Kick-off: tracked fruit picking robot

We build machines to order, one customer at a time. Several university orchard groups have asked for a machine that picks lychees in bunches by itself, so that they can test their own vision and planning software. Labour at harvest is short, and nobody sells them a carrier and picker in one. Plan for ten a year. Aim for a production cost of 30,000 dollars each.

What it must do:
- Cut stalks 2 to 8 mm thick and keep hold of the bunch, up to 2.5 kg, without touching the fruit.
- Reach stalks up to 1.6 m above the ground and, at a height of 1 m, 0.8 m beyond its tracks. Bunches hang at every angle.
- Carry 120 N of picked fruit.
- Drive at 1.3 m/s, climb and hold 10° slopes, and pass over roots 80 mm high.
- Work for three hours on a charge. Customers' chargers are for 48 V.

Limits:
- 800 mm over the tracks. Apart from the picker's own reach, 1.25 m long and 1.5 m wide overall.
- 250 kg, for the customers' trailer ramps, and a mean ground pressure of 15 kPa on irrigated soil.

What it must fit:
- Picking tools change between projects, so the tool mounting follows ISO 9409-1-50-4-M6.
- Each customer brings a tower computer, 154 x 272 x 250 mm, 250 W at 230 V, and a small monitor. Both ride along and must stay easy to reach.

Conditions: mud, wet grass and puddles from below. It works in dry weather and goes under cover when it rains.

Safety: people walk beside it. They must be able to stop travel, picker and blades both at the machine and from outside the picker's sweep, and a single electrical fault must not defeat the stop.

Customers repair these machines themselves with hand tools. Processes and suppliers are open.

## Design

**What the orchard asks of the machine**

1. **Load cases.** The worst hold is a 2.5 kg bunch with the arm level and straight. The worst travel case is a 10° climb at about 240 kg with fruit. The worst bump puts the whole weight, 2.4 kN, on one wheel for a moment.

**A carrier that fits the row**

2. **Narrow hull, tracks outside it.** The hull is 360 mm wide. Tracks of 150 mm, 560 mm apart at their middles, make 710 mm. The four road wheels span 588 mm, so the mean pressure is 240 x 9.81 / (2 x 0.588 x 0.15) = 13 kPa.

3. **Sprung wheels that stand firm under an even load.** Rigid wheels would pass every root on to the cameras; soft springs would let the carrier sway as the arm moves. Each pair of road wheels has a swing arm with about 310 N of spring preload. Eight carry 2.5 kN, more than the weight, so while the load is spread evenly the arms rest on their stops. With arm and full basket out to one side, that track bears up to 2.35 - (0.467 - 0.2) / 0.56 = 1.9 kN against 1.24 kN of preload, and sinks about 6 mm. To stand firm there too, each spring needs 0.47 kN. Over a bump a wheel rises 15 mm.

4. **Drive.** With 0.1 for rolling resistance, the climb asks 240 x 9.81 x (0.174 + 0.1) = 645 N, or 35 N m a sprocket. Each 750 W gearmotor is rated at 42 N m there and turns 800°/s: 17 teeth x 40 mm x 800/360 = 1.5 m/s.

5. **Battery in the belly.** On the deck its 19 kg would sit 465 mm up and take 300 x 230 mm of room. In the hull its middle is 200 mm up. It slides out at the bow as a drawer, after the isolator and two screws.

6. **Basket on one side.** The deck is a 600 x 811 mm tray on two rails. The basket's two bays reach 895 mm from the middle; a second such basket on the other side would make 1.79 m. With arm and full basket out to that side, the overturning moment is under 200 N m. The carrier's estimated 170 kg holds 170 x 9.81 x 0.28 = 467 N m on the level; across a 10° slope both moments are still to be worked out.

**An arm that reaches into a tree**

7. **Six turning joints.** Linear slides would need a mast that always stands 1.6 m high among the branches, and would still need a wrist. Links of 408 and 376 mm fold away and approach at any angle.

8. **Joint torques.** The motors give 2.4 x 100 x 0.7 = 168 N m in the large joints and 0.42 x 100 x 0.7 = 29 N m in the small ones.

| Axis | Needs | Gear | Rated |
|---|---|---|---|
| Base, on the slope | 23 N m | 87 | 87 |
| Shoulder | 133.5 N m | 178 | 140 |
| Elbow | 64 N m | 87 | 87 |
| Wrist pitch | 23 N m | 28 | 25 |

Yaw and roll need no more than pitch. At the shoulder the bunch takes 2.5 x 9.81 x 1.298 = 32 N m; arm and tool take an estimated 102. Crossed roller bearings carry the tilt. In the upper arm tube's thinned end, 94 by 89 mm, the bending is 133.5 / 16.0 cm³ = 8 MPa.

9. **A stronger gear in the same shoulder.** The base's size 25 gear is too weak here. A housed size 32 unit is about 140 mm across and does not enter the 120 mm housing. A bare gear set of 110 mm does, with its output bearing round the flexible cup. It costs eight made pieces of its own, but keeps the large motor, shaft, brake, board and couplings. Its 10 A leads set the 140 N m.

10. **Few kinds of joint.** For the cost aim, base and elbow are one module and the wrist joints another. Housings are sand cast: thirty of the commonest a year would not repay a die, and milling the hollow T from solid wastes most of a block.

11. **Couplings that open from the side.** The joints close off the screws' far ends. At seven couplings hexagon screws therefore stand in one piece, pass keyholes in the next, and are tightened from the side after a 12° twist; the upper arm's two collars take cap screws from outside. A radial set screw locks the twist.

**Cut and hold in one stroke**

12. **One motor for both.** Gripping the fruit would bruise it, and separate drives for clamp and blades add mass where it costs most torque. One lead screw closes two jaws. A sprung toothed plate takes the stalk first, then the blades pass. With 150 N at the edges and 70 N at the clamp, a jaw needs (150 x 66 + 70 x 68) / 35 = 420 N; the links' angle makes that 810 N for both. The screw is rated at 1,200 N.

13. **Printed body, metal where screws pull.** Flange, camera post and extension are one nylon piece, since ten a year pay for no mould. Steel bushes take the screws' preload, which nylon would lose by creep. An aluminium profile is its core.

**Power, cables and stopping**

14. **Supplies.** The 48 V battery feeds the tracks, and an inverter feeds the customer's computer and the arm's 600 W supply.

15. **Two cable routes.** Power and data run through the hollow joints. The tool's leads form a 9 mm bundle, which cannot share the wrist's 9 mm bore, so they run outside in loops.

16. **Stops.** A mushroom on the pendant, one on the controller and a radio receiver are in series in two channels. Either relay cuts the power of the arm, the cutter and the track contactor.

**How the pieces are made**

- Hull, deck and cases: laser cut and folded steel; the hull is welded, then coated.
- Track frames: laser cut aluminium plates, which need no tooling.
- Wheels, hubs, axles and joint internals: turned.
- Joint housings and elbow: sand cast A356, seats milled.
- Arm tubes: sawn, bored, bonded and dowelled.
- Tool body, camera holder and joint caps: nylon powder printing.
- Jaws: milled or laser cut; blades hardened and ground.
- Basket: bent wire, spot welded.
- Bought: tracks, gearmotors, gears, motors, brakes, bearings, battery, cameras, supplies, the computer's strap.

**Order of assembly and service**

1. Weld the hull; tap the outrigger pads from a template.
2. Bolt on the track frames; fit gearmotors, sprockets, tracks and outer wheels.
3. Fit the hull's electrics, lid, hatch and battery drawer.
4. Screw on the deck, then basket and cases.
5. Build each joint on the bench; couple them from the foot outward.
6. Add the tool, pendant, computer and monitor, strap these last two down, then add the outer cables.

The hatch behind the deck opens above the contactor; the track drive's terminals are reached through it at a slant. A jack screw in each frame tensions its track from outside.

**Check against the brief**

- Stalks of 2 to 8 mm, bunch held: the screw gives enough, 810 of 1,200 N, if 150 N cut a stalk of 8 mm. That force, grip and clearance to the fruit are to be tested.
- 2.5 kg: not shown. On the estimated masses only 5% is in hand at the shoulder and 8% at the wrist, so arm and tool must be weighed, and lightened if they exceed these. Long waits at full reach go on the brake.
- 1.6 m high: met, with the tool tilted up about 26°. Level, it reaches 1.39 m.
- 0.8 m out at 1 m: met on the basket's side, 0.98 m; missed on the other, 0.7 m, because the arm's foot stands 138 mm off the middle. The buyer must say whether the basket's side is enough, since the machine can come back along the row. If not, the foot moves to the middle, (0.98 + 0.7) / 2 = 0.84 m on both sides. The shoulder, which swings 0.23 m round it, then leaves 0.3 - 0.23 = 0.07 m of deck beside it, so the computer must go up onto the cases, where its room and new holds for its strap are still to be checked.
- Any angle: the joints allow it well inside the reach, to be tested with the outer leads; at its edge the tool can only point outward. Control must keep the arm off basket and carrier.
- 120 N of fruit: to be tested. In wire of 1.8 mm the end mesh would stand at an estimated 310 MPa and yield at 355, which leaves too little for jolts. The mesh is therefore of 2.5 mm wire: 310 x (1.8 / 2.5)³ = 116 MPa, for 0.6 kg more.
- 1.3 m/s: met by rating, 1.5 m/s. 10° slope: 35 of 42 N m, to be tested; holding asks 240 x 9.81 x 0.174 x 0.108 / 2 = 22 N m at each sprocket, or 22 / 20 = 1.1 N m of the brake behind its gearbox, which the maker must confirm.
- 80 mm roots: they pass 18 mm under the bow's lip; climbing them is to be tested.
- 800 mm over tracks: met, 710 mm. Overall: met, 1.11 x 1.33 m with cables.
- 250 kg: estimated at 206 to 231 kg, to be weighed; 15 kPa follows from it.
- Three hours: to be tested; 1,920 Wh allows a mean of 640 W.
- 48 V and room for the computer, drawn at full size on the deck: met. 230 V: open. Arm, computer, cutter and monitor can ask 600 + 250 + 100 + 10 = 960 W, before their supplies' losses, of the inverter's 1,000 W. Control must cap the arm's share; how far is to be worked out. Loose, computer and monitor could fall on someone beside the machine. A 15 mm strap therefore runs over both and through two slots in the deck; it crosses the screen, and its buckle opens by hand. How it holds on rough ground is to be tested. Both stand open on the deck, so rain stops work. Pendant, power strip and sample box lie loose on the cases and could fall too, so hook-and-loop tape must hold them down.
- Tool mounting: met, four M6 on a 50 mm circle, 31.5 mm pilot, 6 mm dowel.
- Mud from below: seals to be tested.
- Stops at the machine and by radio: met. After one fault: missed for travel and blades. One enable wire, which runs beside 48 V in the controller, serves both track contactor and track drive, so a short can keep both on. Each needs its own channel. The cutter's 24 V runs to the stop contacts and back in one cable, so a short between its two wires keeps the blades powered. Each wire needs its own cable and plugs; then the stops are to be tested.
- Repair with hand tools: met for tracks, wheels, boards and cables; missed inside joints and hubs, whose parts are bonded or pressed. Joints, and hubs in their arms, are therefore sold as complete spares that bolt on; what a stock costs is to be worked out.
- 30,000 dollars: not costed; quotes must settle it before release. Shared joints, castings, flat plates and the single cutter motor serve it.

Three more weak spots: the joints cannot all run at full power on 600 W. The outer leads bend too tightly near the ends of the joints' ranges, so picking moves stay short of these. And the worst bump on an outer wheel bends the hull's side wall with 2.4 kN x 144 mm = 346 N m. In a wall of 4.76 mm that would be an estimated 290 MPa if one outrigger took it alone, and the steel yields at 235 MPa. The walls are therefore 6.35 mm thick: 290 x (4.76 / 6.35)² = 163 MPa on one outrigger, for 5 kg more within the 250. How far the frame shares the load between two is to be tested.

Not yet in the model below:

- The arm's foot in the middle, should the buyer need the reach on both sides. That answer holds up the release.
- Hook-and-loop tape under pendant, power strip and sample box, which holds up the release too.
- Road springs with more preload, separate enable channels for the tracks, and separate cables for the cutter's 24 V to and from the stop contacts; all must come before release.

design.py (build123d, millimetres) builds the pieces and their assembly, and ends with product, the parts list, where each made piece names the folder of its shop programs. Its other words: bodies: what moves as one, the first standing still; joins: how the copies of a body hold; joints: a tree, each at 0 in the pose drawn; stops: copies that meet at the end of a range; loops: pins that close a linkage; couples: gears, screws, belts and cables; followers: pushed along until they touch; springs: their two ends; order: each copy with the way it comes from, and how far; show: about six seconds of the product at work; carries: the load of its use; yearly: how many are made in a year; spec: the ratings, loads, sizes and flows of such a product; drives: what moves each axis; tools: tool points with their payload; harnesses: wires and cables with their ends, holds and runs, cut to length; tolerances: datums, sizes and fits that matter, by piece. Part 1 of 6:

FILE: design.py
"""Tracked lychee picking robot: a rubber-track carrier, a six-axis arm, a clamp-and-cut tool and the equipment on its deck."""

from collections import defaultdict, namedtuple
from functools import cache
from math import acos, atan2, cos, degrees, dist, pi, radians, sin, sqrt, tan
from types import SimpleNamespace

from build123d import *


# Stock and fits
SHEET, HULL_SHEET, PLATE, FRAME_PLATE, THICK_PLATE = 1.52, 3.04, 4.76, 6.35, 9.53
PRESS, SLIP, RUN, BOND, PILOT_PLAY, PRINT_PLAY = 0.04, 0.03, 0.05, 0.06, 0.12, 0.3
HUB_PRESS, DOWEL_GRIP = 0.08, 0.01  # a dowel is m6, and its hole is reamed under size
WASHER, STUD_L, RING_TERMINAL = 1.6, 15, 0.8
PITCH = {2: 0.4, 2.5: 0.45, 3: 0.5, 4: 0.7, 5: 0.8, 6: 1, 8: 1.25, 12: 1.75}
CLEAR = {2: 2.4, 2.5: 2.9, 3: 3.4, 4: 4.5, 5: 5.5, 6: 6.6, 8: 9}
BEARINGS = {"6002": (15, 32, 9), "6205": (25, 52, 15), "6701": (12, 18, 4), "6703": (17, 23, 4), "6802": (15, 24, 5), "6804": (20, 32, 7), "9008": (90, 106, 8)}
BOARD = 1.6
MICRO_FIT_PEGS, NANO_FIT_PEGS = (3, 5.15, (0,)), {3: (1.7, 3.75, (-2.5, 2.5)), 4: (1.7, 3.75, (-1.25, 1.25))}  # a header's pegs: diameter, behind its mouth, aside
DRILL_POINT = 0.3  # in diameters

# Deck and hull
DECK_Z, DECK_W, DECK_FRONT, DECK_REAR, DECK_LIP = 380, 600, -413, 398, 25
DECK_NOTCH = (-20, 182)
DECK_HOLE, DECK_HOLE_D = (58, -153), 85
DECK_SCREWS_Y = (-385, -172, -25, 372)  # all clear of the screwed-down cases
LIP_HOLE = (195, 15)  # (x, z) of the two holes in the front lip
RAIL, RAIL_WALL, RAIL_X, RAIL_FRONT, RAIL_L = 50, 4, 131, -400, 790
RAIL_BOSS = 16
LID_TOP = DECK_Z - PLATE - RAIL
LID_GASKET, LID_GAP = 1.5, 1.3  # the gasket, free and squeezed
HULL_TOP = LID_TOP - HULL_SHEET - LID_GAP
HULL_W, HULL_FRONT, HULL_CREASE = 360, -405, 232
HULL_REAR, HULL_FLOOR, FLOOR_FRONT, FLOOR_REAR, TAIL_CREASE = 565, 110, -338, 535, 140
HULL_WALL = FRAME_PLATE  # a bump on an outer wheel bends it
HULL_IN = HULL_W / 2 - HULL_WALL
FLOOR_TOP = HULL_FLOOR + HULL_SHEET
HULL_LINE = [(HULL_FRONT, HULL_TOP), (HULL_FRONT, HULL_CREASE), (FLOOR_FRONT, HULL_FLOOR), (FLOOR_REAR, HULL_FLOOR), (HULL_REAR, TAIL_CREASE), (HULL_REAR, HULL_TOP)]
BOW_SEAL = 2  # foam of 3, squeezed between the bow plate and the hull's front edges
BOW_LIP = 14  # below the belly, to pull the battery's drawer by
BOW_SET = HULL_SHEET + BOW_SEAL
BOW_SLANT = atan2(FLOOR_FRONT - HULL_FRONT, HULL_CREASE - HULL_FLOOR)
MOUTH, TUB_FRONT = HULL_FRONT + BOW_SET, FLOOR_FRONT + BOW_SET / cos(BOW_SLANT)
LEDGE, LEDGE_L, BULKHEAD_Y = 16, 935, 40
LEDGE_FRONT = MOUTH + LEDGE
LEDGE_X = HULL_IN - LEDGE / 2
LID_SCREWS_Y = (-365, -70, 230, 525)
LID_GLANDS, LID_GLAND_R, GLAND_HOLE = {"lid link": 0, "lid plus": 120, "lid minus": 240}, 16, 16.3  # angles round the middle of the deck's hole
LID_TIES_X, LID_TIES_Y = {"lid link": 76, "lid plus": 54, "lid minus": 32}, (-70, 65, 200, 335)
DRAINS, DRAIN_D = [(x, y) for x in (-165, 165) for y in (-315, 512)], 8
BRACKET_Y, BRACKET, BRACKET_SCREWS = -360, (70, 40, 4), (50, 14)
BOW_SCREWS_X, BOW_SCREWS_DROP = (-114, -72, 72, 114), 42
BUNG_AT, BUNG_D, BUNG_HOLE = (-73, -371), 26, 20
TRAY_W, TRAY_END, TRAY_FLANGE, TRAY_SCREWS = 310, 35, 108, [(-60, -308), (60, -308)]  # the battery's drawer, whose front is the bow plate
TONGUE_X, TONGUE_W, TONGUE_L, TONGUE_PLAY = 30, 100, 25, 0.5  # the drawer's far end lies in a slot of the bulkhead
HATCH_AT, HATCH, HATCH_RIM, HATCH_SCREWS, CLINCH_HOLE = (0, 479), (260, 128), 14, (282, 100), 8.7  # the opening behind the deck

# Running gear, as (y, z)
TRACK_X, TRACK_W, TRACK_BAND, TRACK_LUG = 280, 150, 10, 12
TREAD_BARS, HORN_GAP, HORN_H = 32, 45, 15
TRACK_LINKS, TRACK_PITCH, TRACK_CORD, SPROCKET_TEETH = 59, 40, 5, 17  # the pitch holds at the cords, so far inside the band
DRIVE_LUG_W, DRIVE_LUG_H, DRIVE_LUG_ROOT, DRIVE_LUG_TIP, LUG_PLAY = 20, 12, 17, 9, 1
CHEEK_BORE, CHEEK_PCD, SPACER_D = 133, 160, 180
ROAD_D, IDLER_D, GUIDE_D, SPROCKET_D = 100, 130, 80, SPROCKET_TEETH * TRACK_PITCH / pi - 2 * TRACK_CORD
ROAD_FIRST, ROAD_PITCH = -246, 196
ROAD = [(ROAD_FIRST + k * ROAD_PITCH, TRACK_LUG + TRACK_BAND + ROAD_D / 2) for k in range(4)]
IDLER, GUIDE, SPROCKET = (-362, 250), (-326, 146), (490, 190)
FRAME_GAP = 25.4
FRAME_FACE = FRAME_GAP / 2 + FRAME_PLATE
OUTRIGGER, OUTRIGGER_WALL, OUTRIGGER_PAD, OUTRIGGER_Z = (30, 100), 3, (30, 110, 12), 205  # rectangular tube on edge
OUTRIGGER_L = TRACK_X - FRAME_FACE - HULL_W / 2 - OUTRIGGER_PAD[2]
SEAT_BOLT_Z, FRAME_SPACER = 190, (20, 9)
HUB_D, HUB_COLLAR, HUB_HALF, AXLE_D = 42, 48, 27, 15
WHEEL_IN, WHEEL_OUT, WHEEL_DISH, HUB_CAP_D, HUB_CAP_H = 31.5, 57, 3, 52, 9
ARM_REACH, ARM_DROP, ARM_SWING, ARM_STOP, ARM_PAD = 75, 40, 11, 42, -3
ARM_WAYS = (-1, 1, 1, 1)  # the first arm leads, the others trail
PIVOTS = [(y - way * ARM_REACH, z + ARM_DROP) for (y, z), way in zip(ROAD, ARM_WAYS)]
PIVOT_D, PIVOT_BUSH_D, STOP_PIN_D, STOP_PIN_END = 16, 22, 10, 8
PIVOT_COLLAR, PIVOT_HALF = 26, FRAME_GAP / 2 - 0.1  # the bush's collar and a ring keep the arm midway between the plates
SPRING_D, SPRING_WIRE, SPRING_FITTED, SPRING_FREE = 22, 3.5, 67, 79
SEAT_L, SEAT_H, SEAT_RECESS, SEAT_DOWELS, SEAT_DOWEL_DEPTH = 40, 30, 3, 26, 7
SEAT_Z = PIVOTS[0][1] + ARM_PAD + SPRING_FITTED - SEAT_RECESS
CARRIER_BOLTS, CARRIER_L, TENSION, JACK_SCREW = ((80, -14), (80, 14)), 92, 12, 60  # the bolts lie outside the idler's rim
JACK_Y, JACK_W, JACK_L, JACK_BOLT = ROAD_FIRST, 24, 68, 22  # its lower bolt is the first outrigger's upper one
SPANNER_GAP, SPANNER_DROP = 42, 26  # the plates are notched at the jack screw's jam nut and head
SHAFT_D, SHAFT_START, SHAFT_END = 25, -80, 112  # from the hull's side
HOUSING_L, HOUSING_FLANGE, HOUSING_PCD = 72, 10, 90
HOUSING_SPIGOT, HOUSING_SPIGOT_L = 62, 10  # it centres the gearmotor on the shaft
CIRCLIP_GROOVE, CIRCLIP_SLOT, CIRCLIP_T = 23.9, 1.3, 1.2  # DIN 471 25 x 1.2
KEY_W, KEY_H, KEY_L, KEY_SEAT, KEY_TOP, KEYS_AT = 8, 7, 32, 8.5, 15.8, (-40, 92)  # DIN 6885 A 8 x 7

# Electrics in the hull: middle (x, y) and size
BATTERY_AT, BATTERY = (0, -180), (300, 230, 170)
STRAP_X, STRAP_W, STRAP_FOOT, STRAP_PAD, UNIT_FOOT = 110, 25, 28, 2.4, 4
FUSE_AT, FUSE, FUSE_STUDS = (10, 15), (90, 30, 24), 44
DRAWER_X, DRAWER_PLUG, DRAWER_STUDS, DRAWER_NOSE, DRAWER_NOSE_Z = -100, (84, 30, 28), 30, (46, 16, 34), 17
DRAWER_PLUG_AT, DRAWER_SOCKET_AT, DRAWER_SOCKET, DRAWER_STUDS_Y = (DRAWER_X, 15), (DRAWER_X, 62), (84, 40, 32), 10
DRIVE_AT, DRIVE, DRIVE_STUDS, DRIVE_STUDS_Y = (0, 370), (150, 110, 50), 30, 40
CONTACTOR_AT, CONTACTOR, CONTACTOR_STUDS = (0, 462), (70, 50, 60), 28
PRECHARGE_AT, PRECHARGE = (-66, 480), (50, 60, 28)
ISOLATOR_Z, SWITCH_DEPTH, ISOLATOR_STUDS, BREAKER_STUDS = 265, 40, 30, 20
REAR_WALL = {"Inverter breaker": (-75, 12), "Isolator": (0, 22), "Charge breaker": (75, 12), "Charge socket": (135, 22)}  # x and thread

# Arm
FOOT_AT, FOOT_D, FOOT_FLANGE, FOOT_PCD, FOOT_SOCKET_Z = (138, -279), 172, 14, 146, 31
SHOULDER_H, SHOULDER_OFFSET, UPPER_ARM, ELBOW_OFFSET, FOREARM, WRIST_OFFSET, FLANGE_OFFSET = 122, 140.5, 408, 121.5, 376, 102.5, 94
POSE = (-47, -17, 75, -58, 0, 0)
UPPER_TUBE_D, FORE_TUBE_D, TUBE_WALL, SPIGOT = 94, 80, 3, 20
SOCKET_WALL, GLUE_PLAY, LINK_PIN, LINK_PIN_L = 2.5, 0.1, 4, 8  # the tubes' bored ends, and the dowel that clocks each
COLLAR_H, ELBOW_NECK, ELBOW_CROWN, ELBOW_WALL, ELBOW_BAND, ELBOW_BAND_D = 18, 64, 44, 4.5, 6, 83
CAP_SLANT, CAP_WALL, CAP_BEAD, RING_WALL, KEYHOLE_TURN = 16, 2.5, (0.6, 4), 1.5, 12
GASKET, GASKET_GAP, GASKET_W = 3, 2, 3.2  # closed-cell foam under each cap
TIES_Z, TIE_W, TIE_T, TIE_TURN = {"White": 124, "Black": 266}, 6, 1.3, -15
LEADS_D = 9
ARM_HOLDS = {"base": (-20, 75), "shoulder": (38, 0), "elbow": (UPPER_ARM, 0), "wrist": (-10, 35), "post": (70, 70)}  # height and slant of the leads' tie mounts
TIE_EYE_AT = (FORE_TUBE_D + LEADS_D) / 2 + TIE_T
POST_ANGLES = (60, 180, 300)
LUG_W, LUG_T, LUG_SPOT, SHAFT_FLAT, LOCK_DEPTH = 9, 6, 1, 0.5, 2.5
TAIL_PLAY = 0.01  # the reducer locates the rotor shaft, so its tail bearing slides in an H7 seat
TAIL_WASHERS = {"6802": (23.6, 19.6, 0.3, 1.2), "6804": (31.6, 26.4, 0.4, 1.6)}  # the wave washer behind it: outside, bore, sheet and working height
MOTOR_RING, JOINT_RING, RING_HUB, RING_GAP = 42, 30, 4.5, 1.4  # the two encoder rings; their sensors hang in the gap under the board
TUBE_COLLAR, TUBE_MOUTH, GROMMET_LIP, GROMMET_NOSE = 2, 0.5, 0.8, 9
TIE_POST_D, TIE_POST_L, TOOL_POST_L, TIE_POST_STUD = 5, 25, 8, 4
BUS_D, FOOT_TIE_AT = {"heavy": 6, "light": 4}, (5.5, -22)  # the bundles across, and the post under the foot
HOUSING_BLEND = 3.5
ROOM_FILLET = 2
TOOL_PCD, TOOL_PILOT, TOOL_DOWEL = 50, 31.5, 6  # ISO 9409-1-50-4-M6

# The two joint modules: z runs from the output to the cap, with 0 on the axis of the side port, which looks along x
LARGE = SimpleNamespace(
    name="Large", d=120, port=68, out=72.5, skirt=62, seam=45, top=79, cap_edge=8, band=2.5, stretch=1, post_r=48,
    wall=4.5, port_ring=13, port_hole=50, pilot=90, pilot_l=9, lock=5, lock_l=16, lock_at=4.5, seat_ring=13.5, case_flange=4,
    m=4, n=12, keyhole_pcd=102, keyhole=8.6, flange=6, coupling_screw=14, flange_screw=12, reducer_screw=20,
    reducer_d=110, reducer_flange=9, reducer_pcd=102, body=90, body_depth=27.5, out_z=21, out_d=76, out_pcd=62, out_m=5, out_n=12, boss=40,
    input_d=42, input_pcd=32, input_m=3, input_screw=30, hollow=22, shaft_bore=17,
    tube=16, tube_bore=14, tube_seat=18, tube_bearing="6703", tube_bearing_z=6,
    stator=85, stator_bore=63, stack=23, stack_z=-11, winding=5.5, rotor_bore=51, barrel=91, case_d=78, case_end=30, bearing="6804", bearing_z=20,
    brake_d=65, brake_h=19, brake_pcd=56, brake_screw=25, lead_r=34, lead_hole=8,
    post_foot=27, post=35, cap_post=8, board_d=104, board_hole=14, tie_r=36,
    sockets={"J1": (-22, 0, 0), "J2": (34, 16, -90), "J3": (-14, -36, 0), "J4": (11, -35, 180), "J5": (0, 21, -90)},  # each mouth's x, y and direction
    pegs={"J1": MICRO_FIT_PEGS, "J2": MICRO_FIT_PEGS, "J5": NANO_FIT_PEGS[4]},
    rated=87, peak=200, speed=150,
)
SMALL = SimpleNamespace(
    name="Small", d=80, port=46, out=56.5, skirt=47, seam=30.5, top=61, cap_edge=5, band=4, stretch=1.6, post_r=32,
    wall=4, port_ring=9, port_hole=34, pilot=56, pilot_l=5.5, lock=3, lock_l=12, lock_at=3, seat_ring=10.5, case_flange=3,
    m=3, n=8, keyhole_pcd=66, keyhole=6.8, flange=5, coupling_screw=10, flange_screw=12, reducer_screw=25,
    reducer_d=70, reducer_flange=16, reducer_pcd=64, body=54, body_depth=2, out_z=24, out_d=46, out_pcd=36, out_m=4, out_n=8, boss=22,
    input_d=27, input_pcd=22, input_m=2, input_screw=25, hollow=14, shaft_bore=12,
    tube=11, tube_bore=9, tube_seat=13, tube_bearing="6701", tube_bearing_z=-7,
    stator=50, stator_bore=35, stack=14, stack_z=-15, winding=4, rotor_bore=26, barrel=57, case_d=57, case_end=13, bearing="6802", bearing_z=6,
    brake_d=42, brake_h=14, brake_pcd=34, brake_screw=16, lead_r=24, lead_hole=6,
    post_foot=20, post=22, cap_post=10, board_d=71, board_hole=10, tie_r=25,
    sockets={"J1": (-15, 7.5, 0), "J2": (20.5, 9, -90), "J3": (-10, -22, 0), "J4": (6.5, -21.5, 180)},
    pegs={"J1": NANO_FIT_PEGS[4], "J2": NANO_FIT_PEGS[4], "J3": NANO_FIT_PEGS[3]},
    rated=25, peak=55, speed=180,
)
for size in (LARGE, SMALL):
    size.port_d = size.d - 2 * RING_WALL
    size.rim = size.port_d - 1
    size.out_face = size.flange - size.out
    size.seat = size.out_face + size.out_z
    size.ledge = size.seat + size.case_flange
    size.input_end = size.seat + size.body_depth + 6
    size.shoulder = size.stack_z + size.stack + 2
    size.brake_top = size.case_end + size.brake_h
    size.board_z = size.post_foot + size.post
    size.pilot_depth = size.pilot_l + 0.5
    size.shaft_end = size.brake_top + 0.5 + RING_HUB
    size.cap_seat = size.board_z + BOARD + size.cap_post
    size.gap = size.out - size.skirt + 3
    size.well, size.case_pilot = size.reducer_d + 2, size.body + 4
RATIO = 100

# The shoulder is the large module with a size 32 gear set in place of the size 25 unit; its output bearing lies round the flexspline's cup
SHOULDER = SimpleNamespace(**vars(LARGE) | dict(
    seat=-20, case_flange=5, seat_ring=12, well=113, case_pilot=91, barrel=90,
    reducer_flange=14, reducer_pcd=100,  # the circular spline
    rated=140,  # the gear bears 178, and the motor gives 168; this is what its 10 A leads allow
))
SHOULDER.ledge = SHOULDER.seat + SHOULDER.case_flange
SPLINE_BORE, SPLINE_PILOT, SPLINE_M, SPLINE_SCREWS, SPLINE_SPOT, SPLINE_SPOT_DEPTH, SPLINE_LIP = 82, 3, 5, 16, 10, 2, 2
CUP_D, CUP_WALL, CUP_L, CUP_BOSS, CUP_BOSS_T, CUP_BORE, CUP_PCD, CUP_M, CUP_SCREWS = 81.3, 0.6, 28, 52, 3.2, 26, 40, 8, 8
SPLINE_Z, WAVE_END, WAVE_W = SHOULDER.seat - SHOULDER.reducer_flange, SHOULDER.seat - 1, 12
CUP_Z, CUP_ROOM, CUP_CLAMP_T, CUP_SPIGOT, WAVE_BEARING_Z = SPLINE_Z - CUP_L, 85, 4, 2, -45
ROLLER, ROLLER_Z, ROLLER_LANDS, ROLLER_LIP = "9008", -59, (93.5, 100.5), 3  # the output bearing, and the shoulders of its inner and outer ring
RING_PITCH, RING_NUT, RING_SLOT, SLEEVE_THREAD, SLEEVE_THREAD_L, SLEEVE_END = 1, (97, 4.5), (6.35, 1.5), 109, 6.5, -41  # the threaded rings that clamp it
SHAFT_SEAL, SEAL_PLATE, SEAL_RECESS = (52, 4), (88, 2), 2.2
TOOL_BOARD_SOCKETS = {"J1": (-7, 0, 0), "J2": (14, 0, 180)}

# Tool: x from the arm's flange to the tip
FLARE = [(6, 54, -42, 28), (48, 52, -32, 26), (89, 52, -26, 26), (126, 53, -29, 29), (165, 56, -35, 35)]  # the extension's sections: x, width, bottom, top
FLARE_EDGE, FLARE_END, FLUTE, FLUTE_END, FLUTE_Y = 4, 164, 17, 88, 25
ROOT_PLATE, ROOT_W, ROOT_LOW, ADAPTER_T = 8, 66, -43, 10.5
BEAM, BEAM_START, BEAM_END, BEAM_SCREWS, BUSH_SEAT = 30, 19, 140, (61, 123), 21
FLANGE_BUSH, BEAM_BUSH, BEAM_BUSH_HEAD, BUSH_BORE, BUSH_PLAY = 9, 10, 13, 6.4, 0.1  # metal bushes take the screws' preload through the nylon
BEAM_PLAY, CRUSH_RIB, CRUSH_RIB_PITCH = 0.7, 1.6, 18  # the beam, the extension's core, is pushed in between thin ribs
KEY_WAY, FLARE_ROOM, FRAME_SPIGOT, DOWEL_SLOT, FLANGE_HOLD = 12.6, (48.5, 50), 3, 1, (10, ROOT_W / 2, 26)
POST_SIDE = [(ROOT_PLATE, 7, 6), (36, 39, 4), (16, 98, 30)]  # the post's front edge, as (x, z, radius)
POST_FLANK = [(ROOT_W / 2, 40, 8), (22, 50, 16), (14, 98, 60)]  # and its side, as (y, z, radius)
POST_T, POST_HALF, POST_TOP, POST_SCREWS = POST_SIDE[-1][0], POST_FLANK[-1][0], 150, (116, 142)
FRAME_START, FRAME_END, FRAME_REAR, FRAME_FRONT, FRAME_WALL = 172, 278, 72, 64, 6
STEPPER, STEPPER_L, STEPPER_HOLES, STEPPER_PILOT = 57, 76, 47.14, 38.1  # NEMA 23
LEAD_D, LEAD, STROKE, NUT_PCD = 8, 2, 13, 16  # Tr8 x 2
NOSE_W, NOSE_WEB, NOSE_FORK, NOSE_END, NOSE_TIP_H = 38, 328, 335, 360, 30
NOSE_FLANGE, NOSE_FLANGE_W, NOSE_GAP, NOSE_RAIL = 8, 58, 40, 8  # the gap between the two plates, and their width beside the window
NOSE_SCREWS_X, NOSE_SCREWS_Y = (FRAME_END + NOSE_FLANGE / 2, NOSE_WEB + 5), (-10, 10)
JAW_X, JAW_Y, JAW_OPEN, JAW_PIN, JAW_BUSH, LEVER = 350, 13, 20, 6, 10, (-2, 35)
JAW_PLAY, WAVE_WASHER, WAVE_GAP = 0.04, (12, 6.4, 0.5), 0.7
LINK_L, LINK_Y, CROSSHEAD_T, CROSSHEAD_EAR = 44, 30, 10, FRAME_PLATE
LINK_T, LINK_PIN_GRIP = 2.66, 12  # a link on each face of the ear and the lever puts the pins in double shear
LEVER_PIN = Vector(JAW_X, JAW_Y) + Vector(LEVER).rotate(Axis.Z, JAW_OPEN)
CROSSHEAD_X = LEVER_PIN.X - sqrt(LINK_L**2 - (LEVER_PIN.Y - LINK_Y) ** 2)
CUT_TURN = 360 * STROKE / LEAD
BLADE_T, BLADE_ROOT, BLADE_TIP, BLADE_ANGLE, BLADE_OVERLAP, CUT_X = 3, 54, 82, 20, 1, 66
BLADE_SCREWS, HEEL_START, HEEL_TURN = ((19, 6), (31, 6)), 43, 27
HOLDER_TOP = BLADE_T + FRAME_PLATE
FORK_HALF = HOLDER_TOP + WAVE_GAP
CLAMP_START, CLAMP_END, CLAMP_DEPTH, CLAMP_FOOT, TOOTH, TOOTH_PITCH = 52, 84, 22, 36.5, 0.6, 4  # for stalks of 2 to 8
PAD_PIVOT, PAD_Z, PAD_H, PAD_BACK, PAD_LEAD, PAD_SWING = (20, -3), -10, 9.8, -5, 4, 18.6
GRIP_GROOVE, GRIP_LAND, GRIP_FLOOR = 2.4, 1.7, {"rigid": 12.6, "sprung": -13.2}
PAD_SPRING_X, PAD_SPRING_D, PAD_SPRING_WIRE, PAD_SPRING_FITTED, PAD_SPRING_FREE = 45, 10, 1.6, 31, 36.5  # 50 N on a stalk of 2, 70 N on one of 8
PAD_SPRING_SEAT = PAD_BACK - 1 + PAD_SPRING_FITTED
CAMERA_SHELF, CAMERA_BACK, FAR_CAMERA_X, NEAR_CAMERA_Z, CAMERA_SCREWS = 180, 30, 48, 130, 45

# Equipment on the deck: middle (x, y) and size
CASE_FOOT, CASE_H, CASE_TAB, CASE_SCREW_Z = 8, 199, 16, 22
CASE_Z = DECK_Z + CASE_FOOT
CASE_TOP = CASE_Z + CASE_H
CONTROLLER_AT, CONTROLLER = (120, 178), (284, 346)
SUPPLY_AT, SUPPLY = (-167, 178), (190, 346)
CONTROLLER_GLANDS = {"arm": (-110, -1, 20), "pendant": (-115, 1, 75), "carrier": (-80, -1, 20), "cutter": (-52, -1, 20), "network": (-115, -1, 70), "mains": (-115, -1, 110)}  # (x, end, z)
SUPPLY_GLANDS = {"battery": (55, -1, 50)}
EARTH_STUD_AT, EARTH_NUT = (10, -120), 3.2
BOND_STUD_AT, DECK_STUD_AT = (15, 45), (-195, -30)  # (x, z) on the supply's front, and (x, y) on the deck
COVER_BONDS = {"Controller cover": ((60, 160), 1, 130), "Supply cover": ((-45, -150), -1, -125), "Supply side": ((32, -150), 1, -125)}  # its strap's stud in the base (x, y); side and y of its own
COVER_STUD_Z = 110
REAR_STOP_AT, RADIO_AT, RADIO, AERIAL_D = (85, 135), (-25, 125), (100, 80, 32), 10  # (x, z) on the controller's rear wall
RESISTOR_AT, RESISTOR = (72, -138), (80, 56, 22)
RECTIFIER_AT, RECTIFIER = (62, 40), (115, 215, 50)
CONTROL_UNIT_AT, CONTROL_UNIT = (-62, 110), (110, 100, 40)
CONTROLLER_UNITS = [("Rectifier", RECTIFIER_AT, RECTIFIER), ("Control computer", CONTROL_UNIT_AT, CONTROL_UNIT), ("Brake resistor", RESISTOR_AT, RESISTOR)]
SAFETY_BOARD_AT, SAFETY_BOARD = (-72, -55), (120, 110)
SAFETY_BOARD_SOCKETS = {"J1": (59, -37, 0), "J2": (-38, -54, -90), "J3": (-33, 54, 90), "J4": (-8, -54, -90), "J5": (10, 54, 90), "J6": (20, -54, -90), "J7": (38, -54, -90)}
INVERTER_AT, INVERTER = (8, 40), (130, 240, 95)
HANDLE_AT, HANDLE = (10, 138), (135, 72)  # (y, z) on the supply's side
SILL_SCREW = (-58, CASE_SCREW_Z)  # (y, z) on the supply's side; raised so that a driver clears the deck's lip
FAN_AT, FAN, FAN_HOLES, KEY_SWITCH_AT, OUTLET_AT = (20, 52), 92, 82.5, (135, 135), (92, 110)
PC_AT, PC = (-211, -265), (154, 272, 250)
PC_TOP = CASE_Z + PC[2]
MONITOR_AT, MONITOR, MONITOR_STEP = (-197, -260), (174, 278, 40), 18
LASH_X, LASH_W, LASH_T, LASH_SLOT, LASH_SLOTS_Y = -240, 15, 1.5, 11, (-390.5, -118.5)  # the strap passes between the computer's plugs
CONVERTER_AT, CONVERTER = (-270, 455), (24, 98, 199)  # (y, z) on the computer's side
PENDANT_AT, PENDANT_TURN, PENDANT_SPLIT, PENDANT_H, PENDANT_WALL = (-100, 142), 6, 40, 56, 3
PENDANT_LINE = [(-177, -120, 25), (177, -120, 25), (177, 85, 20), (150, 120, 20), (-140, 120, 20), (-177, 85, 20), (-177, 25, 6), (-155, 10, 6), (-155, -50, 6), (-177, -62, 6)]
PENDANT_SCREWS_X, PENDANT_CHAMFER, POWER_BUTTON_AT = (-110, 0, 120), 2, (154, -88)
PENDANT_SCREWS = [(x, y) for x in PENDANT_SCREWS_X for y in (-111, 111)]
PENDANT_NOTCHES = [(x, y, deep) for y in (-123, 123) for x, deep in ((-132, 19), (-46, 10), (46, 10), (132, 19))] + [(-158, y, 21) for y in (-38, -2)]  # the cutter's middle, and its depth under the seam
SCREEN, STOP_AT, PENDANT_SOCKET = (258, 190), (-153, -94), (-177, 66, 24)
CUTTER_BOARD_AT, CUTTER_BOARD = (-30, -160), (70, 90)
CUTTER_BOARD_SOCKETS = {"J1": (8, 44, 90), "J2": (9, -44, -90), "J3": (-17, -44, -90), "J4": (20, 44, 90)}
WHITE_BOX_AT, WHITE_BOX, WHITE_LID = (212, 285), (100, 110, 100), 62
STRIP_AT, STRIP = (120, 215), (56, 230, 28)
MOUSE_AT = (203, 85)

# Basket
BAY, BAY_TAPER, BASKET_AT, BASKET_SAG = (242, 356, 135), 9, (397, -205, 378), 6  # two bays, side by side, which narrow toward the floor
MESH, MESH_WIRE, RIM_WIRE = 25, 2.5, 4.5
HOOPS, FOOT_RIM, HAND_HOLE, WIRE_END = (50, 75, 100), 125, (90, 46), 2  # depths under the top rim
BAY_LINK_L = 90
HANGER_H, HANGER_TIP, HANGER_SPAN = 16, 12, 314
HANGER_START, HANGER_FLANGE, HANGER_BOLTS = 215, (153, 30), (224, 278)
HANGER_RELIEF, HANGER_KNEE = 3, 26  # radii at the flange's end and over the track's edge


# ---------------------------------------------------------------- Features

CUT = Mode.SUBTRACT
X, Y, Z = Vector(1, 0, 0), Vector(0, 1, 0), Vector(0, 0, 1)
Bore = namedtuple("Bore", "at along d depth kind", defaults=["through"])  # kind: through, blind, flat, reamed, reamed blind, tapped, tapped through


def polar(radius, angle):
    return radius * cos(radians(angle)), radius * sin(radians(angle))


def bolt_circle(d, count):
    """Even places on a circle, half a step off the x axis."""
    return [polar(d / 2, (k + 0.5) * 360 / count) for k in range(count)]


def corners(w, h):
    return [(i * w / 2, j * h / 2) for i in (-1, 1) for j in (-1, 1)]


def outline(points):
    """A closed sketch through (u, v) or (u, v, corner radius)."""
    with BuildSketch(mode=Mode.PRIVATE) as sketch:
        turning = sum(a[0] * b[1] - a[1] * b[0] for a, b in zip(points, [*points[1:], points[0]]))
        Polygon(*[p[:2] for p in points][:: 1 if turning > 0 else -1], align=None)
        for u, v, radius in (p for p in points if len(p) == 3):
            fillet(sketch.vertices().sort_by_distance((u, v, 0))[0], radius)
    return sketch.sketch


def panel(w, h, radius=0, at=(0, 0)):
    u, v = at
    return outline([(u + i * w / 2, v + j * h / 2, radius)[: 3 if radius else 2] for i, j in ((-1, -1), (1, -1), (1, 1), (-1, 1))])


def lever(a, ra, b, rb):
    """Two circles and the web between their tangents."""
    way, spread = degrees(atan2(b[1] - a[1], b[0] - a[0])), degrees(acos((ra - rb) / dist(a, b)))
    touch = [tuple(Vector(c) + Vector(polar(r, way + s * spread)))[:2] for c, r, s in ((a, ra, -1), (b, rb, -1), (b, rb, 1), (a, ra, 1))]
    with BuildSketch(mode=Mode.PRIVATE) as sketch:
        Polygon(*touch, align=None)
        for centre, radius in ((a, ra), (b, rb)):
            with Locations(centre):
                Circle(radius)
    return sketch.sketch


def prism(sketch, start, end, plane=Plane.XY, mode=Mode.ADD):
    extrude(plane.offset(start) * sketch, end - start, dir=plane.z_dir, mode=mode)


def block(x0, x1, y0, y1, z0, z1, mode=Mode.ADD):
    with Locations(((x0 + x1) / 2, (y0 + y1) / 2, (z0 + z1) / 2)):
        Box(abs(x1 - x0), abs(y1 - y0), abs(z1 - z0), mode=mode)


def rod(d, at, along, length, mode=Mode.ADD):
    with Locations(Plane(at, z_dir=along)):
        Cylinder(d / 2, length, align=(Align.CENTER, Align.CENTER, Align.MIN), mode=mode)


def turned(points, mode=Mode.ADD):
    """Revolves the section through (diameter, z) or (diameter, z, chamfer) about z."""
    spots, section = [Vector(p[0] / 2, p[1]) for p in points], []
    for k, (point, spot) in enumerate(zip(points, spots)):
        beside = (spots[k - 1], spots[(k + 1) % len(spots)])
        section += [spot + (other - spot).normalized() * point[2] for other in beside] if len(point) == 3 else [spot]
    revolve(Plane.XZ * outline([(p.X, p.Y) for p in section]), Axis.Z, mode=mode)


def sleeve(outer, inner, z0, z1, edge=0):
    turned([(d, z, edge)[: 3 if edge and d else 2] for d, z in ((inner, z0), (outer, z0), (outer, z1), (inner, z1))])


def drill(holes):
    """Cuts the holes. A blind thread has its core hole three pitches deeper."""
    tools = []
    for hole in holes:
        plane = Plane(hole.at, z_dir=hole.along)
        tools.append(Solid.make_cylinder(hole.d / 2, hole.depth, plane))
        if hole.kind == "blind":
            tools.append(Solid.make_cone(hole.d / 2, 0, DRILL_POINT * hole.d, plane.offset(hole.depth)))
        if hole.kind == "tapped":
            tools.append(Solid.make_cylinder((hole.d - PITCH[hole.d]) / 2, 3 * PITCH[hole.d], plane.offset(hole.depth)))
    add(tools, mode=CUT)


def pierce(d, spots, top, depth):
    drill([Bore((*spot, top), -Z, d, depth) for spot in spots])


def folded(line, t):
    """Section of a strip, bent with an inside radius of one thickness; the metal lies left of the line."""
    spots = [Vector(p) for p in line]
    ways = [(b - a).normalized() for a, b in zip(spots, spots[1:])]
    near, far = [], []
    for spot, before, after in zip(spots, [ways[0], *ways], [*ways, ways[-1]]):
        other = spot + Z.cross(before + after) * t / (1 + before.dot(after))
        turn = before.cross(after).Z
        radii = [(), ()] if abs(turn) < 1e-9 else [(2 * t,), (t,)][:: 1 if turn > 0 else -1]
        near.append((spot.X, spot.Y, *radii[0]))
        far.append((other.X, other.Y, *radii[1]))
    return outline(near + far[::-1])


def flange(corner, out, up, length, height, t):
    """A square bend and its leg; corner is the middle of the outside edge."""
    prism(folded([(-3 * t, 0), (0, 0), (0, height)], t), -length / 2, length / 2, Plane(corner, out, out.cross(up)))


# ---------------------------------------------------------------- Standard parts

HEADS = {  # thread: head across, head height, key
    "ISO4762": {2: (3.8, 2, 1.5), 3: (5.5, 3, 2.5), 4: (7, 4, 3), 5: (8.5, 5, 4), 6: (10, 6, 5), 8: (13, 8, 6)},
    "ISO7380": {3: (5.7, 1.65, 2), 4: (7.6, 2.2, 2.5), 5: (9.5, 2.75, 3), 6: (10.5, 3.3, 4), 8: (14, 4.4, 5)},
    "ISO10642": {8: (17.92, 4.96, 5)},
    "ISO4017": {3: (5.5, 2, 0), 4: (7, 2.8, 0), 6: (10, 4, 0), 8: (13, 5.3, 0)},
    "TAPPING": {2.9: (5.5, 2.4, 2), 3.5: (6.7, 2.7, 2.5)},
}
NUTS = {"ISO4032": {4: (7, 3.2), 8: (13, 6.8), 12: (18, 10.8)}, "ISO10511": {4: (7, 3.2, 5), 6: (10, 5.2, 7), 8: (13, 6.8, 9.2)}}
WASHERS = {4: (9, 4.3, 0.8), 6: (12, 6.4, WASHER)}
SHOULDER_D, SHOULDER_HEAD, SHOULDER_TAIL = 5, (9, 4), 8


def hexagon(across):
    with BuildSketch(mode=Mode.PRIVATE) as sketch:
        RegularPolygon(across / 2, 6, major_radius=False)
    return sketch.sketch


def make_screw(standard, d, length):
    across, high, key = HEADS[standard][d]
    with BuildPart() as screw:
        rod(d, (0, 0, 0), -Z, length)
        if standard == "ISO4017":
            prism(hexagon(across), 0, high)
        elif standard == "ISO10642":
            turned([(0, 0), (across, 0), (d, -high), (0, -high)])
            prism(hexagon(key), -0.6 * high, 0, mode=CUT)
        else:
            turned([(0, 0), (across, 0), (across, high, high * (0.1 if standard == "ISO4762" else 0.7)), (0, high)])
            prism(hexagon(key), 0.45 * high, high, mode=CUT)
    return screw.part


def make_nut(d, across, high, insert=0):
    with BuildPart() as nut:
        prism(hexagon(across), 0, high)
        if insert:
            turned([(0, high), (across - 0.8, high), (across - 2.6, insert), (0, insert)])
        Hole(d / 2)
    return nut.part


def make_ring(outer, inner, length, edge=0):
    """A dowel, bush, tube or coil spring."""
    with BuildPart() as ring:
        sleeve(outer, inner, 0, length, edge)
    return ring.part


def make_bearing_ring(number, outer):
    bore, outside, width = BEARINGS[number]
    race = bore + 0.32 * (outside - bore)
    return make_ring(outside, race + 0.2, width, 0.3) if outer else make_ring(race, bore, width, 0.3)


def make_wave_washer(outer, inner, t, high):
    """Three waves, at their working height."""
    rim = lambda d: Edge.make_spline([(*polar(d / 2, angle), (high - t) * (1 + cos(radians(3 * angle))) / 2) for angle in range(0, 360, 10)], periodic=True)
    with BuildPart() as spring:
        extrude(Face.make_surface_from_curves(rim(inner), rim(outer)), t, dir=Z)
    return spring.part


def make_standoff(length):
    with BuildPart() as post:
        prism(hexagon(5.5), 0, length)
        rod(3, (0, 0, 0), -Z, 5)
        rod(3, (0, 0, length), -Z, 6, CUT)
    return post.part


def make_clinch_nut():
    with BuildPart() as nut:
        turned([(6, -0.9), (CLINCH_HOLE, -0.9), (CLINCH_HOLE, 0), (11, 0), (11, 4), (6, 4)])
    return nut.part


def make_shoulder_screw(length):
    d, tail, (head, high) = SHOULDER_D, SHOULDER_TAIL, SHOULDER_HEAD
    with BuildPart() as screw:
        turned([(0, -tail), (d - 1, -tail), (d - 1, 0), (d - SLIP, 0), (d - SLIP, length), (head, length), (head, length + high, 0.4), (0, length + high)])
        prism(hexagon(d / 2), length + high / 2, length + high, mode=CUT)
    return screw.part


def make_set_screw(d, length):
    with BuildPart() as screw:
        sleeve(d, 0, -length, 0, 0.2)
        prism(hexagon(d / 2), -0.6 * d, 0, mode=CUT)
    return screw.part


def make_key():
    with BuildPart() as key:
        with BuildSketch(Plane.YZ.offset(KEY_SEAT)):
            SlotOverall(KEY_L, KEY_W, rotation=90)
        extrude(amount=KEY_H)
    return key.part


def make_tie_mount():
    with BuildPart() as mount:
        prism(panel(20, 20, 2), 0, 1.5)
        block(-4, 4, -5, 5, 1.5, 5)
        block(-4, 4, -2.5, 2.5, 1.5, 3.5, CUT)
    return mount.part


def make_gland(bore):
    with BuildPart() as gland:
        turned([(0, -8), (16, -8), (16, 5.5), (21, 5.5), (21, 25, 3), (0, 25)])
        prism(hexagon(19), 0, 3.5)
        Hole(bore / 2)
    return gland.part


# ---------------------------------------------------------------- Hull and deck


def unit_feet(at, size):
    """The two studs of a unit that stands on the hull's floor."""
    return [(at[0] + side * (size[0] / 2 - 6), at[1]) for side in (-1, 1)]


STRAP_BOLT = BATTERY[1] / 2 + STRAP_FOOT - 11
FLOOR_UNITS = {"Track drive": (DRIVE_AT, DRIVE), "Contactor": (CONTACTOR_AT, CONTACTOR), "Precharge unit": (PRECHARGE_AT, PRECHARGE), "Drawer socket": (DRAWER_SOCKET_AT, DRAWER_SOCKET)}
FLOOR_STUDS = [spot for unit in FLOOR_UNITS.values() for spot in unit_feet(*unit)]
FLOOR_HOLES = [Bore((*spot, HULL_FLOOR), Z, 4, HULL_SHEET) for spot in FLOOR_STUDS]
TRAY_TOP, TRAY_UNITS = FLOOR_TOP + HULL_SHEET, {"Fuse holder": (FUSE_AT, FUSE), "Drawer plug": (DRAWER_PLUG_AT, DRAWER_PLUG)}
TRAY_STUDS = {4: [spot for unit in TRAY_UNITS.values() for spot in unit_feet(*unit)], 6: [(x, BATTERY_AT[1] + y) for x, y in corners(2 * STRAP_X, 2 * STRAP_BOLT)]}
TRAY_HOLES = [Bore((*spot, FLOOR_TOP), Z, d, HULL_SHEET) for d, spots in TRAY_STUDS.items() for spot in spots] + [Bore((*spot, FLOOR_TOP), Z, CLINCH_HOLE, HULL_SHEET) for spot in TRAY_SCREWS]
HATCH_NUTS = [(HATCH_AT[0] + x, HATCH_AT[1] + y) for x, y in corners(*HATCH_SCREWS)]
LID_HOLES = [Bore((*spot, 0), Z, CLINCH_HOLE, HULL_SHEET) for spot in HATCH_NUTS]
LEDGE_THREADS = [Bore((0, y - LEDGE_FRONT, LEDGE / 2), -Z, 6, LEDGE, "tapped through") for y in LID_SCREWS_Y]
RAIL_HOLES = [Bore((0, y - RAIL_FRONT, RAIL / 2), -Z, RAIL_BOSS, RAIL_WALL) for y in DECK_SCREWS_Y]
RAIL_BOSS_THREAD = Bore((0, 0, 0), -Z, 8, RAIL_BOSS, "tapped through")
LID_SCREWS = [(side * LEDGE_X, y) for side in (-1, 1) for y in LID_SCREWS_Y]
DECK_SCREWS = [(side * RAIL_X, y) for side in (-1, 1) for y in DECK_SCREWS_Y]


def case_feet(size):
    return corners(size[0] - 24, size[1] - 70)


def board_holes(size):
    return corners(size[0] - 9, size[1] - 9)


DECK_THREADS = [
    Bore((at[0] + x, at[1] + y, 0), -Z, m, PLATE, "tapped through")
    for at, spots, m in ((CONTROLLER_AT, case_feet(CONTROLLER), 5), (SUPPLY_AT, case_feet(SUPPLY), 5), (CUTTER_BOARD_AT, board_holes(CUTTER_BOARD), 3), (FOOT_AT, [FOOT_TIE_AT], 3))
    for x, y in spots
]
DECK_DRILLED = [*DECK_THREADS, Bore((*DECK_STUD_AT, 0), -Z, 4, PLATE), *[Bore((side * LIP_HOLE[0], DECK_FRONT, LIP_HOLE[1]), Y, 5, PLATE) for side in (-1, 1)]]
HANGERS_Y, HANGER_BOLT_Y = [BASKET_AT[1] + (side * HANGER_SPAN - PLATE) / 2 for side in (-1, 1)], HANGER_FLANGE[1] - 10
HANGER_FEET = [(x, y + HANGER_BOLT_Y) for y in HANGERS_Y for x in HANGER_BOLTS]
LID_GLAND_SPOTS = {name: tuple(Vector(DECK_HOLE) + polar(LID_GLAND_R, angle))[:2] for name, angle in LID_GLANDS.items()}
BOW = Plane((0, HULL_FRONT, HULL_CREASE), X, (0, HULL_FLOOR - HULL_CREASE, HULL_FRONT - FLOOR_FRONT))
BOW_SCREWS = [(x, -BOW_SCREWS_DROP) for x in BOW_SCREWS_X]
BRACKET_THREADS = [Bore((side * BRACKET_SCREWS[0] / 2, 0, BRACKET_SCREWS[1]), Y, 4, BRACKET[2], "tapped through") for side in (-1, 1)]


def bow_line(behind):
    """The bow's outline so far inside its face, from the lid to the belly."""
    return [(HULL_FRONT + behind, HULL_TOP), (HULL_FRONT + behind, HULL_CREASE + behind * tan(BOW_SLANT / 2)), (FLOOR_FRONT + behind / cos(BOW_SLANT), HULL_FLOOR)]


def make_hull_tub():
    with BuildPart() as tub:
        prism(folded([(TUB_FRONT, HULL_FLOOR), *HULL_LINE[3:]], HULL_SHEET), -HULL_IN, HULL_IN, Plane.YZ)
        drill([Bore((x, HULL_REAR, ISOLATOR_Z), -Y, d + 0.5, HULL_SHEET) for x, d in REAR_WALL.values()])
        pierce(DRAIN_D, DRAINS, FLOOR_TOP, HULL_SHEET)
        pierce(CLEAR[6], TRAY_SCREWS, FLOOR_TOP, HULL_SHEET)
        drill(FLOOR_HOLES)
    return tub.part


def bow_holes():
    drill([Bore(BOW.from_local_coords(spot), -BOW.z_dir, CLEAR[6], 2 * HULL_SHEET) for spot in BOW_SCREWS])

def make_bow_plate():
    lip = Vector(HULL_LINE[2]) + Vector(sin(BOW_SLANT), -cos(BOW_SLANT)) * BOW_LIP
    with BuildPart() as bow:
        prism(folded([*HULL_LINE[:2], lip], HULL_SHEET), -HULL_W / 2, HULL_W / 2, Plane.YZ)
        bow_holes()
    return bow.part


def make_bow_seal():
    """Along the top and down both sides; the lower edge is left open as a drain."""
    with BuildPart() as seal:
        prism(folded(bow_line(HULL_SHEET), BOW_SEAL), -HULL_W / 2, HULL_W / 2, Plane.YZ)
        block(10 - HULL_W / 2, HULL_W / 2 - 10, HULL_FRONT, 0, 0, HULL_TOP - 10, CUT)
        split(bisect_by=Plane.XY.offset(FLOOR_TOP), keep=Keep.TOP)
    return seal.part


def make_battery_tray():
    heel = Vector(bow_line(HULL_SHEET)[2]) + Vector(-tan(BOW_SLANT), 1) * HULL_SHEET
    top = heel + Vector(-sin(BOW_SLANT), cos(BOW_SLANT)) * TRAY_FLANGE
    side = [(TONGUE_W / 2, TRAY_END), (TONGUE_W / 2, BULKHEAD_Y + 3), (TONGUE_W / 2 - 15, TRAY_END + TONGUE_L)]  # its taper leads the plug into the socket
    with BuildPart() as tray:
        prism(folded([top, heel, (TRAY_END, FLOOR_TOP)], HULL_SHEET), -TRAY_W / 2, TRAY_W / 2, Plane.YZ)
        prism(outline([(TONGUE_X + x, y) for x, y in side] + [(TONGUE_X - x, y) for x, y in side[::-1]]), FLOOR_TOP, TRAY_TOP)
        bow_holes()
        drill(TRAY_HOLES)
    return tray.part


def make_hull_side():
    top, crease, heel = bow_line(BOW_SET)
    with BuildPart() as side:
        prism(outline([top, (*crease, BOW_SEAL), heel, *[(*p, 2 * HULL_SHEET) for p in HULL_LINE[3:-1]], HULL_LINE[-1]]), 0, HULL_WALL)
        with Locations(SPROCKET):
            Hole(HOUSING_SPIGOT / 2 + 0.3)
            with Locations(*bolt_circle(HOUSING_PCD, 4)):
                Hole(CLEAR[8] / 2)
    return side.part


def make_bulkhead():
    high = HULL_TOP - LEDGE - 10 - FLOOR_TOP
    with BuildPart() as wall:
        prism(panel(2 * HULL_IN, high, at=(0, high / 2)), 0, HULL_SHEET)
        chamfer(wall.edges().filter_by(Axis.Z).group_by(Axis.Y)[0], 8)
        for x in (-80, 80):
            prism(panel(120, 110, 20, (x, high / 2 + 15)), 0, HULL_SHEET, mode=CUT)
        prism(panel(TONGUE_W + 2 * TONGUE_PLAY, 2 * (HULL_SHEET + TONGUE_PLAY), at=(TONGUE_X, 0)), 0, HULL_SHEET, mode=CUT)
        prism(panel(DRAWER_NOSE[0] + 12, 2 * DRAWER_SOCKET[2], 4, (DRAWER_X, 0)), 0, HULL_SHEET, mode=CUT)
    return wall.part


def make_cross_ledge():
    with BuildPart() as ledge:
        Box(2 * HULL_IN, LEDGE, LEDGE)
    return ledge.part


def make_ledge():
    with BuildPart() as ledge:
        block(-LEDGE / 2, LEDGE / 2, 0, LEDGE_L, -LEDGE / 2, LEDGE / 2)
        drill(LEDGE_THREADS)
    return ledge.part


def make_hull_lid():
    with BuildPart() as lid:
        prism(panel(HULL_W, HULL_REAR - HULL_FRONT, 3, (0, (HULL_FRONT + HULL_REAR) / 2)), 0, HULL_SHEET)
        pierce(CLEAR[6], LID_SCREWS, HULL_SHEET, HULL_SHEET)
        pierce(GLAND_HOLE, LID_GLAND_SPOTS.values(), HULL_SHEET, HULL_SHEET)
        pierce(BUNG_HOLE, [BUNG_AT], HULL_SHEET, HULL_SHEET)
        prism(panel(*HATCH, 12, HATCH_AT), 0, HULL_SHEET, mode=CUT)
        drill(LID_HOLES)
    return lid.part


def make_lid_gasket():
    long, middle = HULL_REAR - MOUTH, (0, (MOUTH + HULL_REAR) / 2)
    with BuildPart() as gasket:
        prism(panel(HULL_W, long, 3, middle), 0, LID_GASKET)
        prism(panel(2 * (HULL_IN - LEDGE), long - 20, 6, middle), 0, LID_GASKET, mode=CUT)
        pierce(CLEAR[6], LID_SCREWS, LID_GASKET, LID_GASKET)
    return gasket.part


def hatch_plate(t):
    prism(panel(HATCH_SCREWS[0] + 20, HATCH[1] + 2 * HATCH_RIM, 10), 0, t)
    pierce(CLEAR[6], corners(*HATCH_SCREWS), t, t)


def make_hatch():
    with BuildPart() as hatch:
        hatch_plate(HULL_SHEET)
    return hatch.part


def make_hatch_gasket():
    with BuildPart() as gasket:
        hatch_plate(LID_GASKET)
        prism(panel(*HATCH, 12), 0, LID_GASKET, mode=CUT)
    return gasket.part


def make_bung():
    with BuildPart() as bung:
        turned([(0, -HULL_SHEET - 2), (BUNG_HOLE, -HULL_SHEET - 2), (BUNG_HOLE + 2, -HULL_SHEET), (BUNG_HOLE, -HULL_SHEET), (BUNG_HOLE, 0), (BUNG_D, 0), (BUNG_D, 3, 1), (0, 3)])
    return bung.part


def make_lid_bracket():
    long, leg, wall = BRACKET
    with BuildPart() as bracket:
        prism(outline([(0, 0), (leg, 0), (leg, wall), (wall, wall), (wall, leg), (0, leg)]), -long / 2, long / 2, Plane.YZ)
        drill(BRACKET_THREADS)
    return bracket.part


def make_rail():
    with BuildPart() as rail:
        prism(panel(RAIL, RAIL, RAIL_WALL + 1), -RAIL_L, 0, Plane.XZ)
        prism(panel(RAIL - 2 * RAIL_WALL, RAIL - 2 * RAIL_WALL, 1), -RAIL_L, 0, Plane.XZ, CUT)
        drill(RAIL_HOLES)
    return rail.part


def make_rail_boss():
    with BuildPart() as boss:
        turned([(0, -RAIL_BOSS), (RAIL_BOSS - RUN, -RAIL_BOSS, 1), (RAIL_BOSS - RUN, 0, 2.5), (0, 0)])  # the weld fills the chamfer and is dressed flush
        drill([RAIL_BOSS_THREAD])
    return boss.part


def make_deck():
    half, bend, high = DECK_W / 2, 2 * PLATE, DECK_LIP + PLATE
    middle, relief = (DECK_FRONT + DECK_REAR) / 2, 3 * PLATE
    with BuildPart() as deck:
        block(-half + relief, half - relief, DECK_FRONT + relief, DECK_REAR - relief, -PLATE, 0)
        for side in (-1, 1):
            flange((side * half, middle, -PLATE), X * side, Z, DECK_REAR - DECK_FRONT - 2 * relief, high, PLATE)
        flange((0, DECK_REAR, -PLATE), Y, Z, DECK_W - 2 * relief, high, PLATE)
        for x0, x1 in ((-half + relief, DECK_NOTCH[0]), (DECK_NOTCH[1], half - relief)):  # the front lip is open at the arm's plug
            flange(((x0 + x1) / 2, DECK_FRONT, -PLATE), -Y, Z, x1 - x0, high, PLATE)
        block(DECK_NOTCH[0] + PLATE, DECK_NOTCH[1] - PLATE, DECK_FRONT + bend + 1, DECK_FRONT + relief, -PLATE, 0)
        for side in (-1, 1):  # above their bends the lips run on, and close the corners
            block(side * half, side * (half - PLATE), DECK_FRONT, DECK_REAR, bend - 1, DECK_LIP)
            for y in (DECK_FRONT, DECK_REAR - PLATE):
                block(side * (half - relief), side * (half - PLATE - 1), y, y + PLATE, bend - 1, DECK_LIP)
        pierce(DECK_HOLE_D, [DECK_HOLE], 0, PLATE)
        for y in LASH_SLOTS_Y:
            prism(panel(LASH_W + 6, LASH_SLOT, 2, (LASH_X, y)), -PLATE, 0, mode=CUT)
        pierce(CLEAR[6], HANGER_FEET, 0, PLATE)
        pierce(CLEAR[8], DECK_SCREWS + [(FOOT_AT[0] + x, FOOT_AT[1] + y) for x, y in bolt_circle(FOOT_PCD, 4)], 0, PLATE)
        drill(DECK_DRILLED)
    return deck.part


def make_battery_strap():
    half, high = BATTERY[1] / 2, BATTERY[2] + STRAP_PAD
    with BuildPart() as strap:
        line = [(-half - STRAP_FOOT, 0), (-half, 0), (-half, high), (half, high), (half, 0), (half + STRAP_FOOT, 0)]
        prism(folded(line, SHEET), -STRAP_W / 2, STRAP_W / 2, Plane.YZ)
        pierce(CLEAR[6], [(0, -STRAP_BOLT), (0, STRAP_BOLT)], SHEET, SHEET)
    return strap.part


# ---------------------------------------------------------------- Running gear

STOP_PINS = [(y, z + ARM_STOP) for y, z in PIVOTS]
JACK_BOLTS = [(JACK_Y, IDLER[1] + side * JACK_BOLT) for side in (-1, 1)]
MOUNTS_Z = (SEAT_BOLT_Z, JACK_BOLTS[0][1])
MOUNTS = [(y, z) for y, _ in ROAD for z in MOUNTS_Z]
OUTRIGGER_THREADS = [Bore((0, z - OUTRIGGER_Z, OUTRIGGER_PAD[2]), -Z, 8, OUTRIGGER_PAD[2], "tapped through") for z in MOUNTS_Z]
FRAME_HOLES = [Bore((*spot, FRAME_PLATE), -Z, STOP_PIN_END, FRAME_PLATE) for spot in STOP_PINS]
FRAME_HOLES += [Bore((y + side * SEAT_DOWELS / 2, SEAT_BOLT_Z, FRAME_PLATE), -Z, 6.2, FRAME_PLATE) for y, _ in ROAD for side in (-1, 1)]
SEAT_HOLES = [Bore((0, 0, 0), Y, SPRING_D + 0.5, SEAT_RECESS, "flat"), Bore((0, SEAT_BOLT_Z - SEAT_Z, FRAME_GAP / 2), -Z, CLEAR[8], FRAME_GAP)]
SEAT_HOLES += [Bore((side * SEAT_DOWELS / 2, SEAT_BOLT_Z - SEAT_Z, -FRAME_GAP / 2), Z, 6 - DOWEL_GRIP, SEAT_DOWEL_DEPTH, "reamed blind") for side in (-1, 1)]
JACK_HOLES = [Bore((JACK_W / 2, 0, 0), -X, 8, JACK_W, "tapped through"), *[Bore((0, v, FRAME_GAP / 2), -Z, CLEAR[8], FRAME_GAP) for v in (-JACK_BOLT, JACK_BOLT)]]
CARRIER_HOLES = [Bore((*spot, FRAME_GAP / 2), -Z, CLEAR[8], FRAME_GAP) for spot in CARRIER_BOLTS]
AXLE_HALF = WHEEL_OUT - WHEEL_DISH - 0.5
SPROCKET_SEAT = TRACK_X - HULL_W / 2 - THICK_PLATE / 2


def end_threads(z0, z1):
    return [Bore((0, 0, z0), Z, 8, 20, "tapped"), Bore((0, 0, z1), -Z, 8, 20, "tapped")]


def make_frame_plate():
    low, arch, top, nose = 92, 160, 250, 286
    points = [(-402, nose, 26), (-402, 215, 20), (-350, 116, 24), (-296, 116, 12), (ROAD[0][0] - 28, arch, 20), (ROAD[0][0] + 28, arch, 20), (PIVOTS[0][0] - 19, low, 14)]
    for k, (y, _) in enumerate(PIVOTS[1:]):
        points += [(y - 63, arch, 20), (y - 17, low, 14)] * bool(k) + [(y + 19, low, 14), (y + 47, arch, 20)]
    jack, sill = JACK_Y + JACK_W / 2, IDLER[1] - SPANNER_DROP
    points += [(376, arch, 16), (376, top, 16), (jack + SPANNER_GAP, top, 10), (jack + SPANNER_GAP, sill, 10), (jack, sill, 6), (jack, nose, 10)]
    with BuildPart() as plate:
        prism(outline(points), 0, FRAME_PLATE)
        with BuildSketch():
            with Locations(IDLER):
                SlotCenterToCenter(2 * TENSION, HUB_D + 0.4)
                with Locations(*CARRIER_BOLTS):
                    SlotCenterToCenter(2 * TENSION, CLEAR[8])
            with Locations(GUIDE):
                Circle(HUB_D / 2 + 0.15)
            with Locations(*[(y + ROAD_PITCH / 2, 210) for y, _ in ROAD[:3]]):  # lightening slots
                with GridLocations(44, 28, 3, 2):
                    SlotOverall(28, 11)
                with Locations((-35, -34), (20, -34)):
                    SlotOverall(20, 9)
                with Locations((69, -18)):
                    SlotOverall(32, 7, rotation=90)
        extrude(amount=FRAME_PLATE, mode=CUT)
        pierce(CLEAR[8], PIVOTS + JACK_BOLTS[1:] + MOUNTS, FRAME_PLATE, FRAME_PLATE)
        drill(FRAME_HOLES)
    return plate.part


def make_outrigger():
    w, h = OUTRIGGER
    with BuildPart() as tube:
        prism(panel(w, h, OUTRIGGER_WALL + 2), 0, OUTRIGGER_L)
        prism(panel(w - 2 * OUTRIGGER_WALL, h - 2 * OUTRIGGER_WALL, 2), 0, OUTRIGGER_L, mode=CUT)
    return tube.part


def make_outrigger_pad():
    with BuildPart() as pad:
        prism(panel(*OUTRIGGER_PAD[:2]), 0, OUTRIGGER_PAD[2])
        drill(OUTRIGGER_THREADS)
    return pad.part
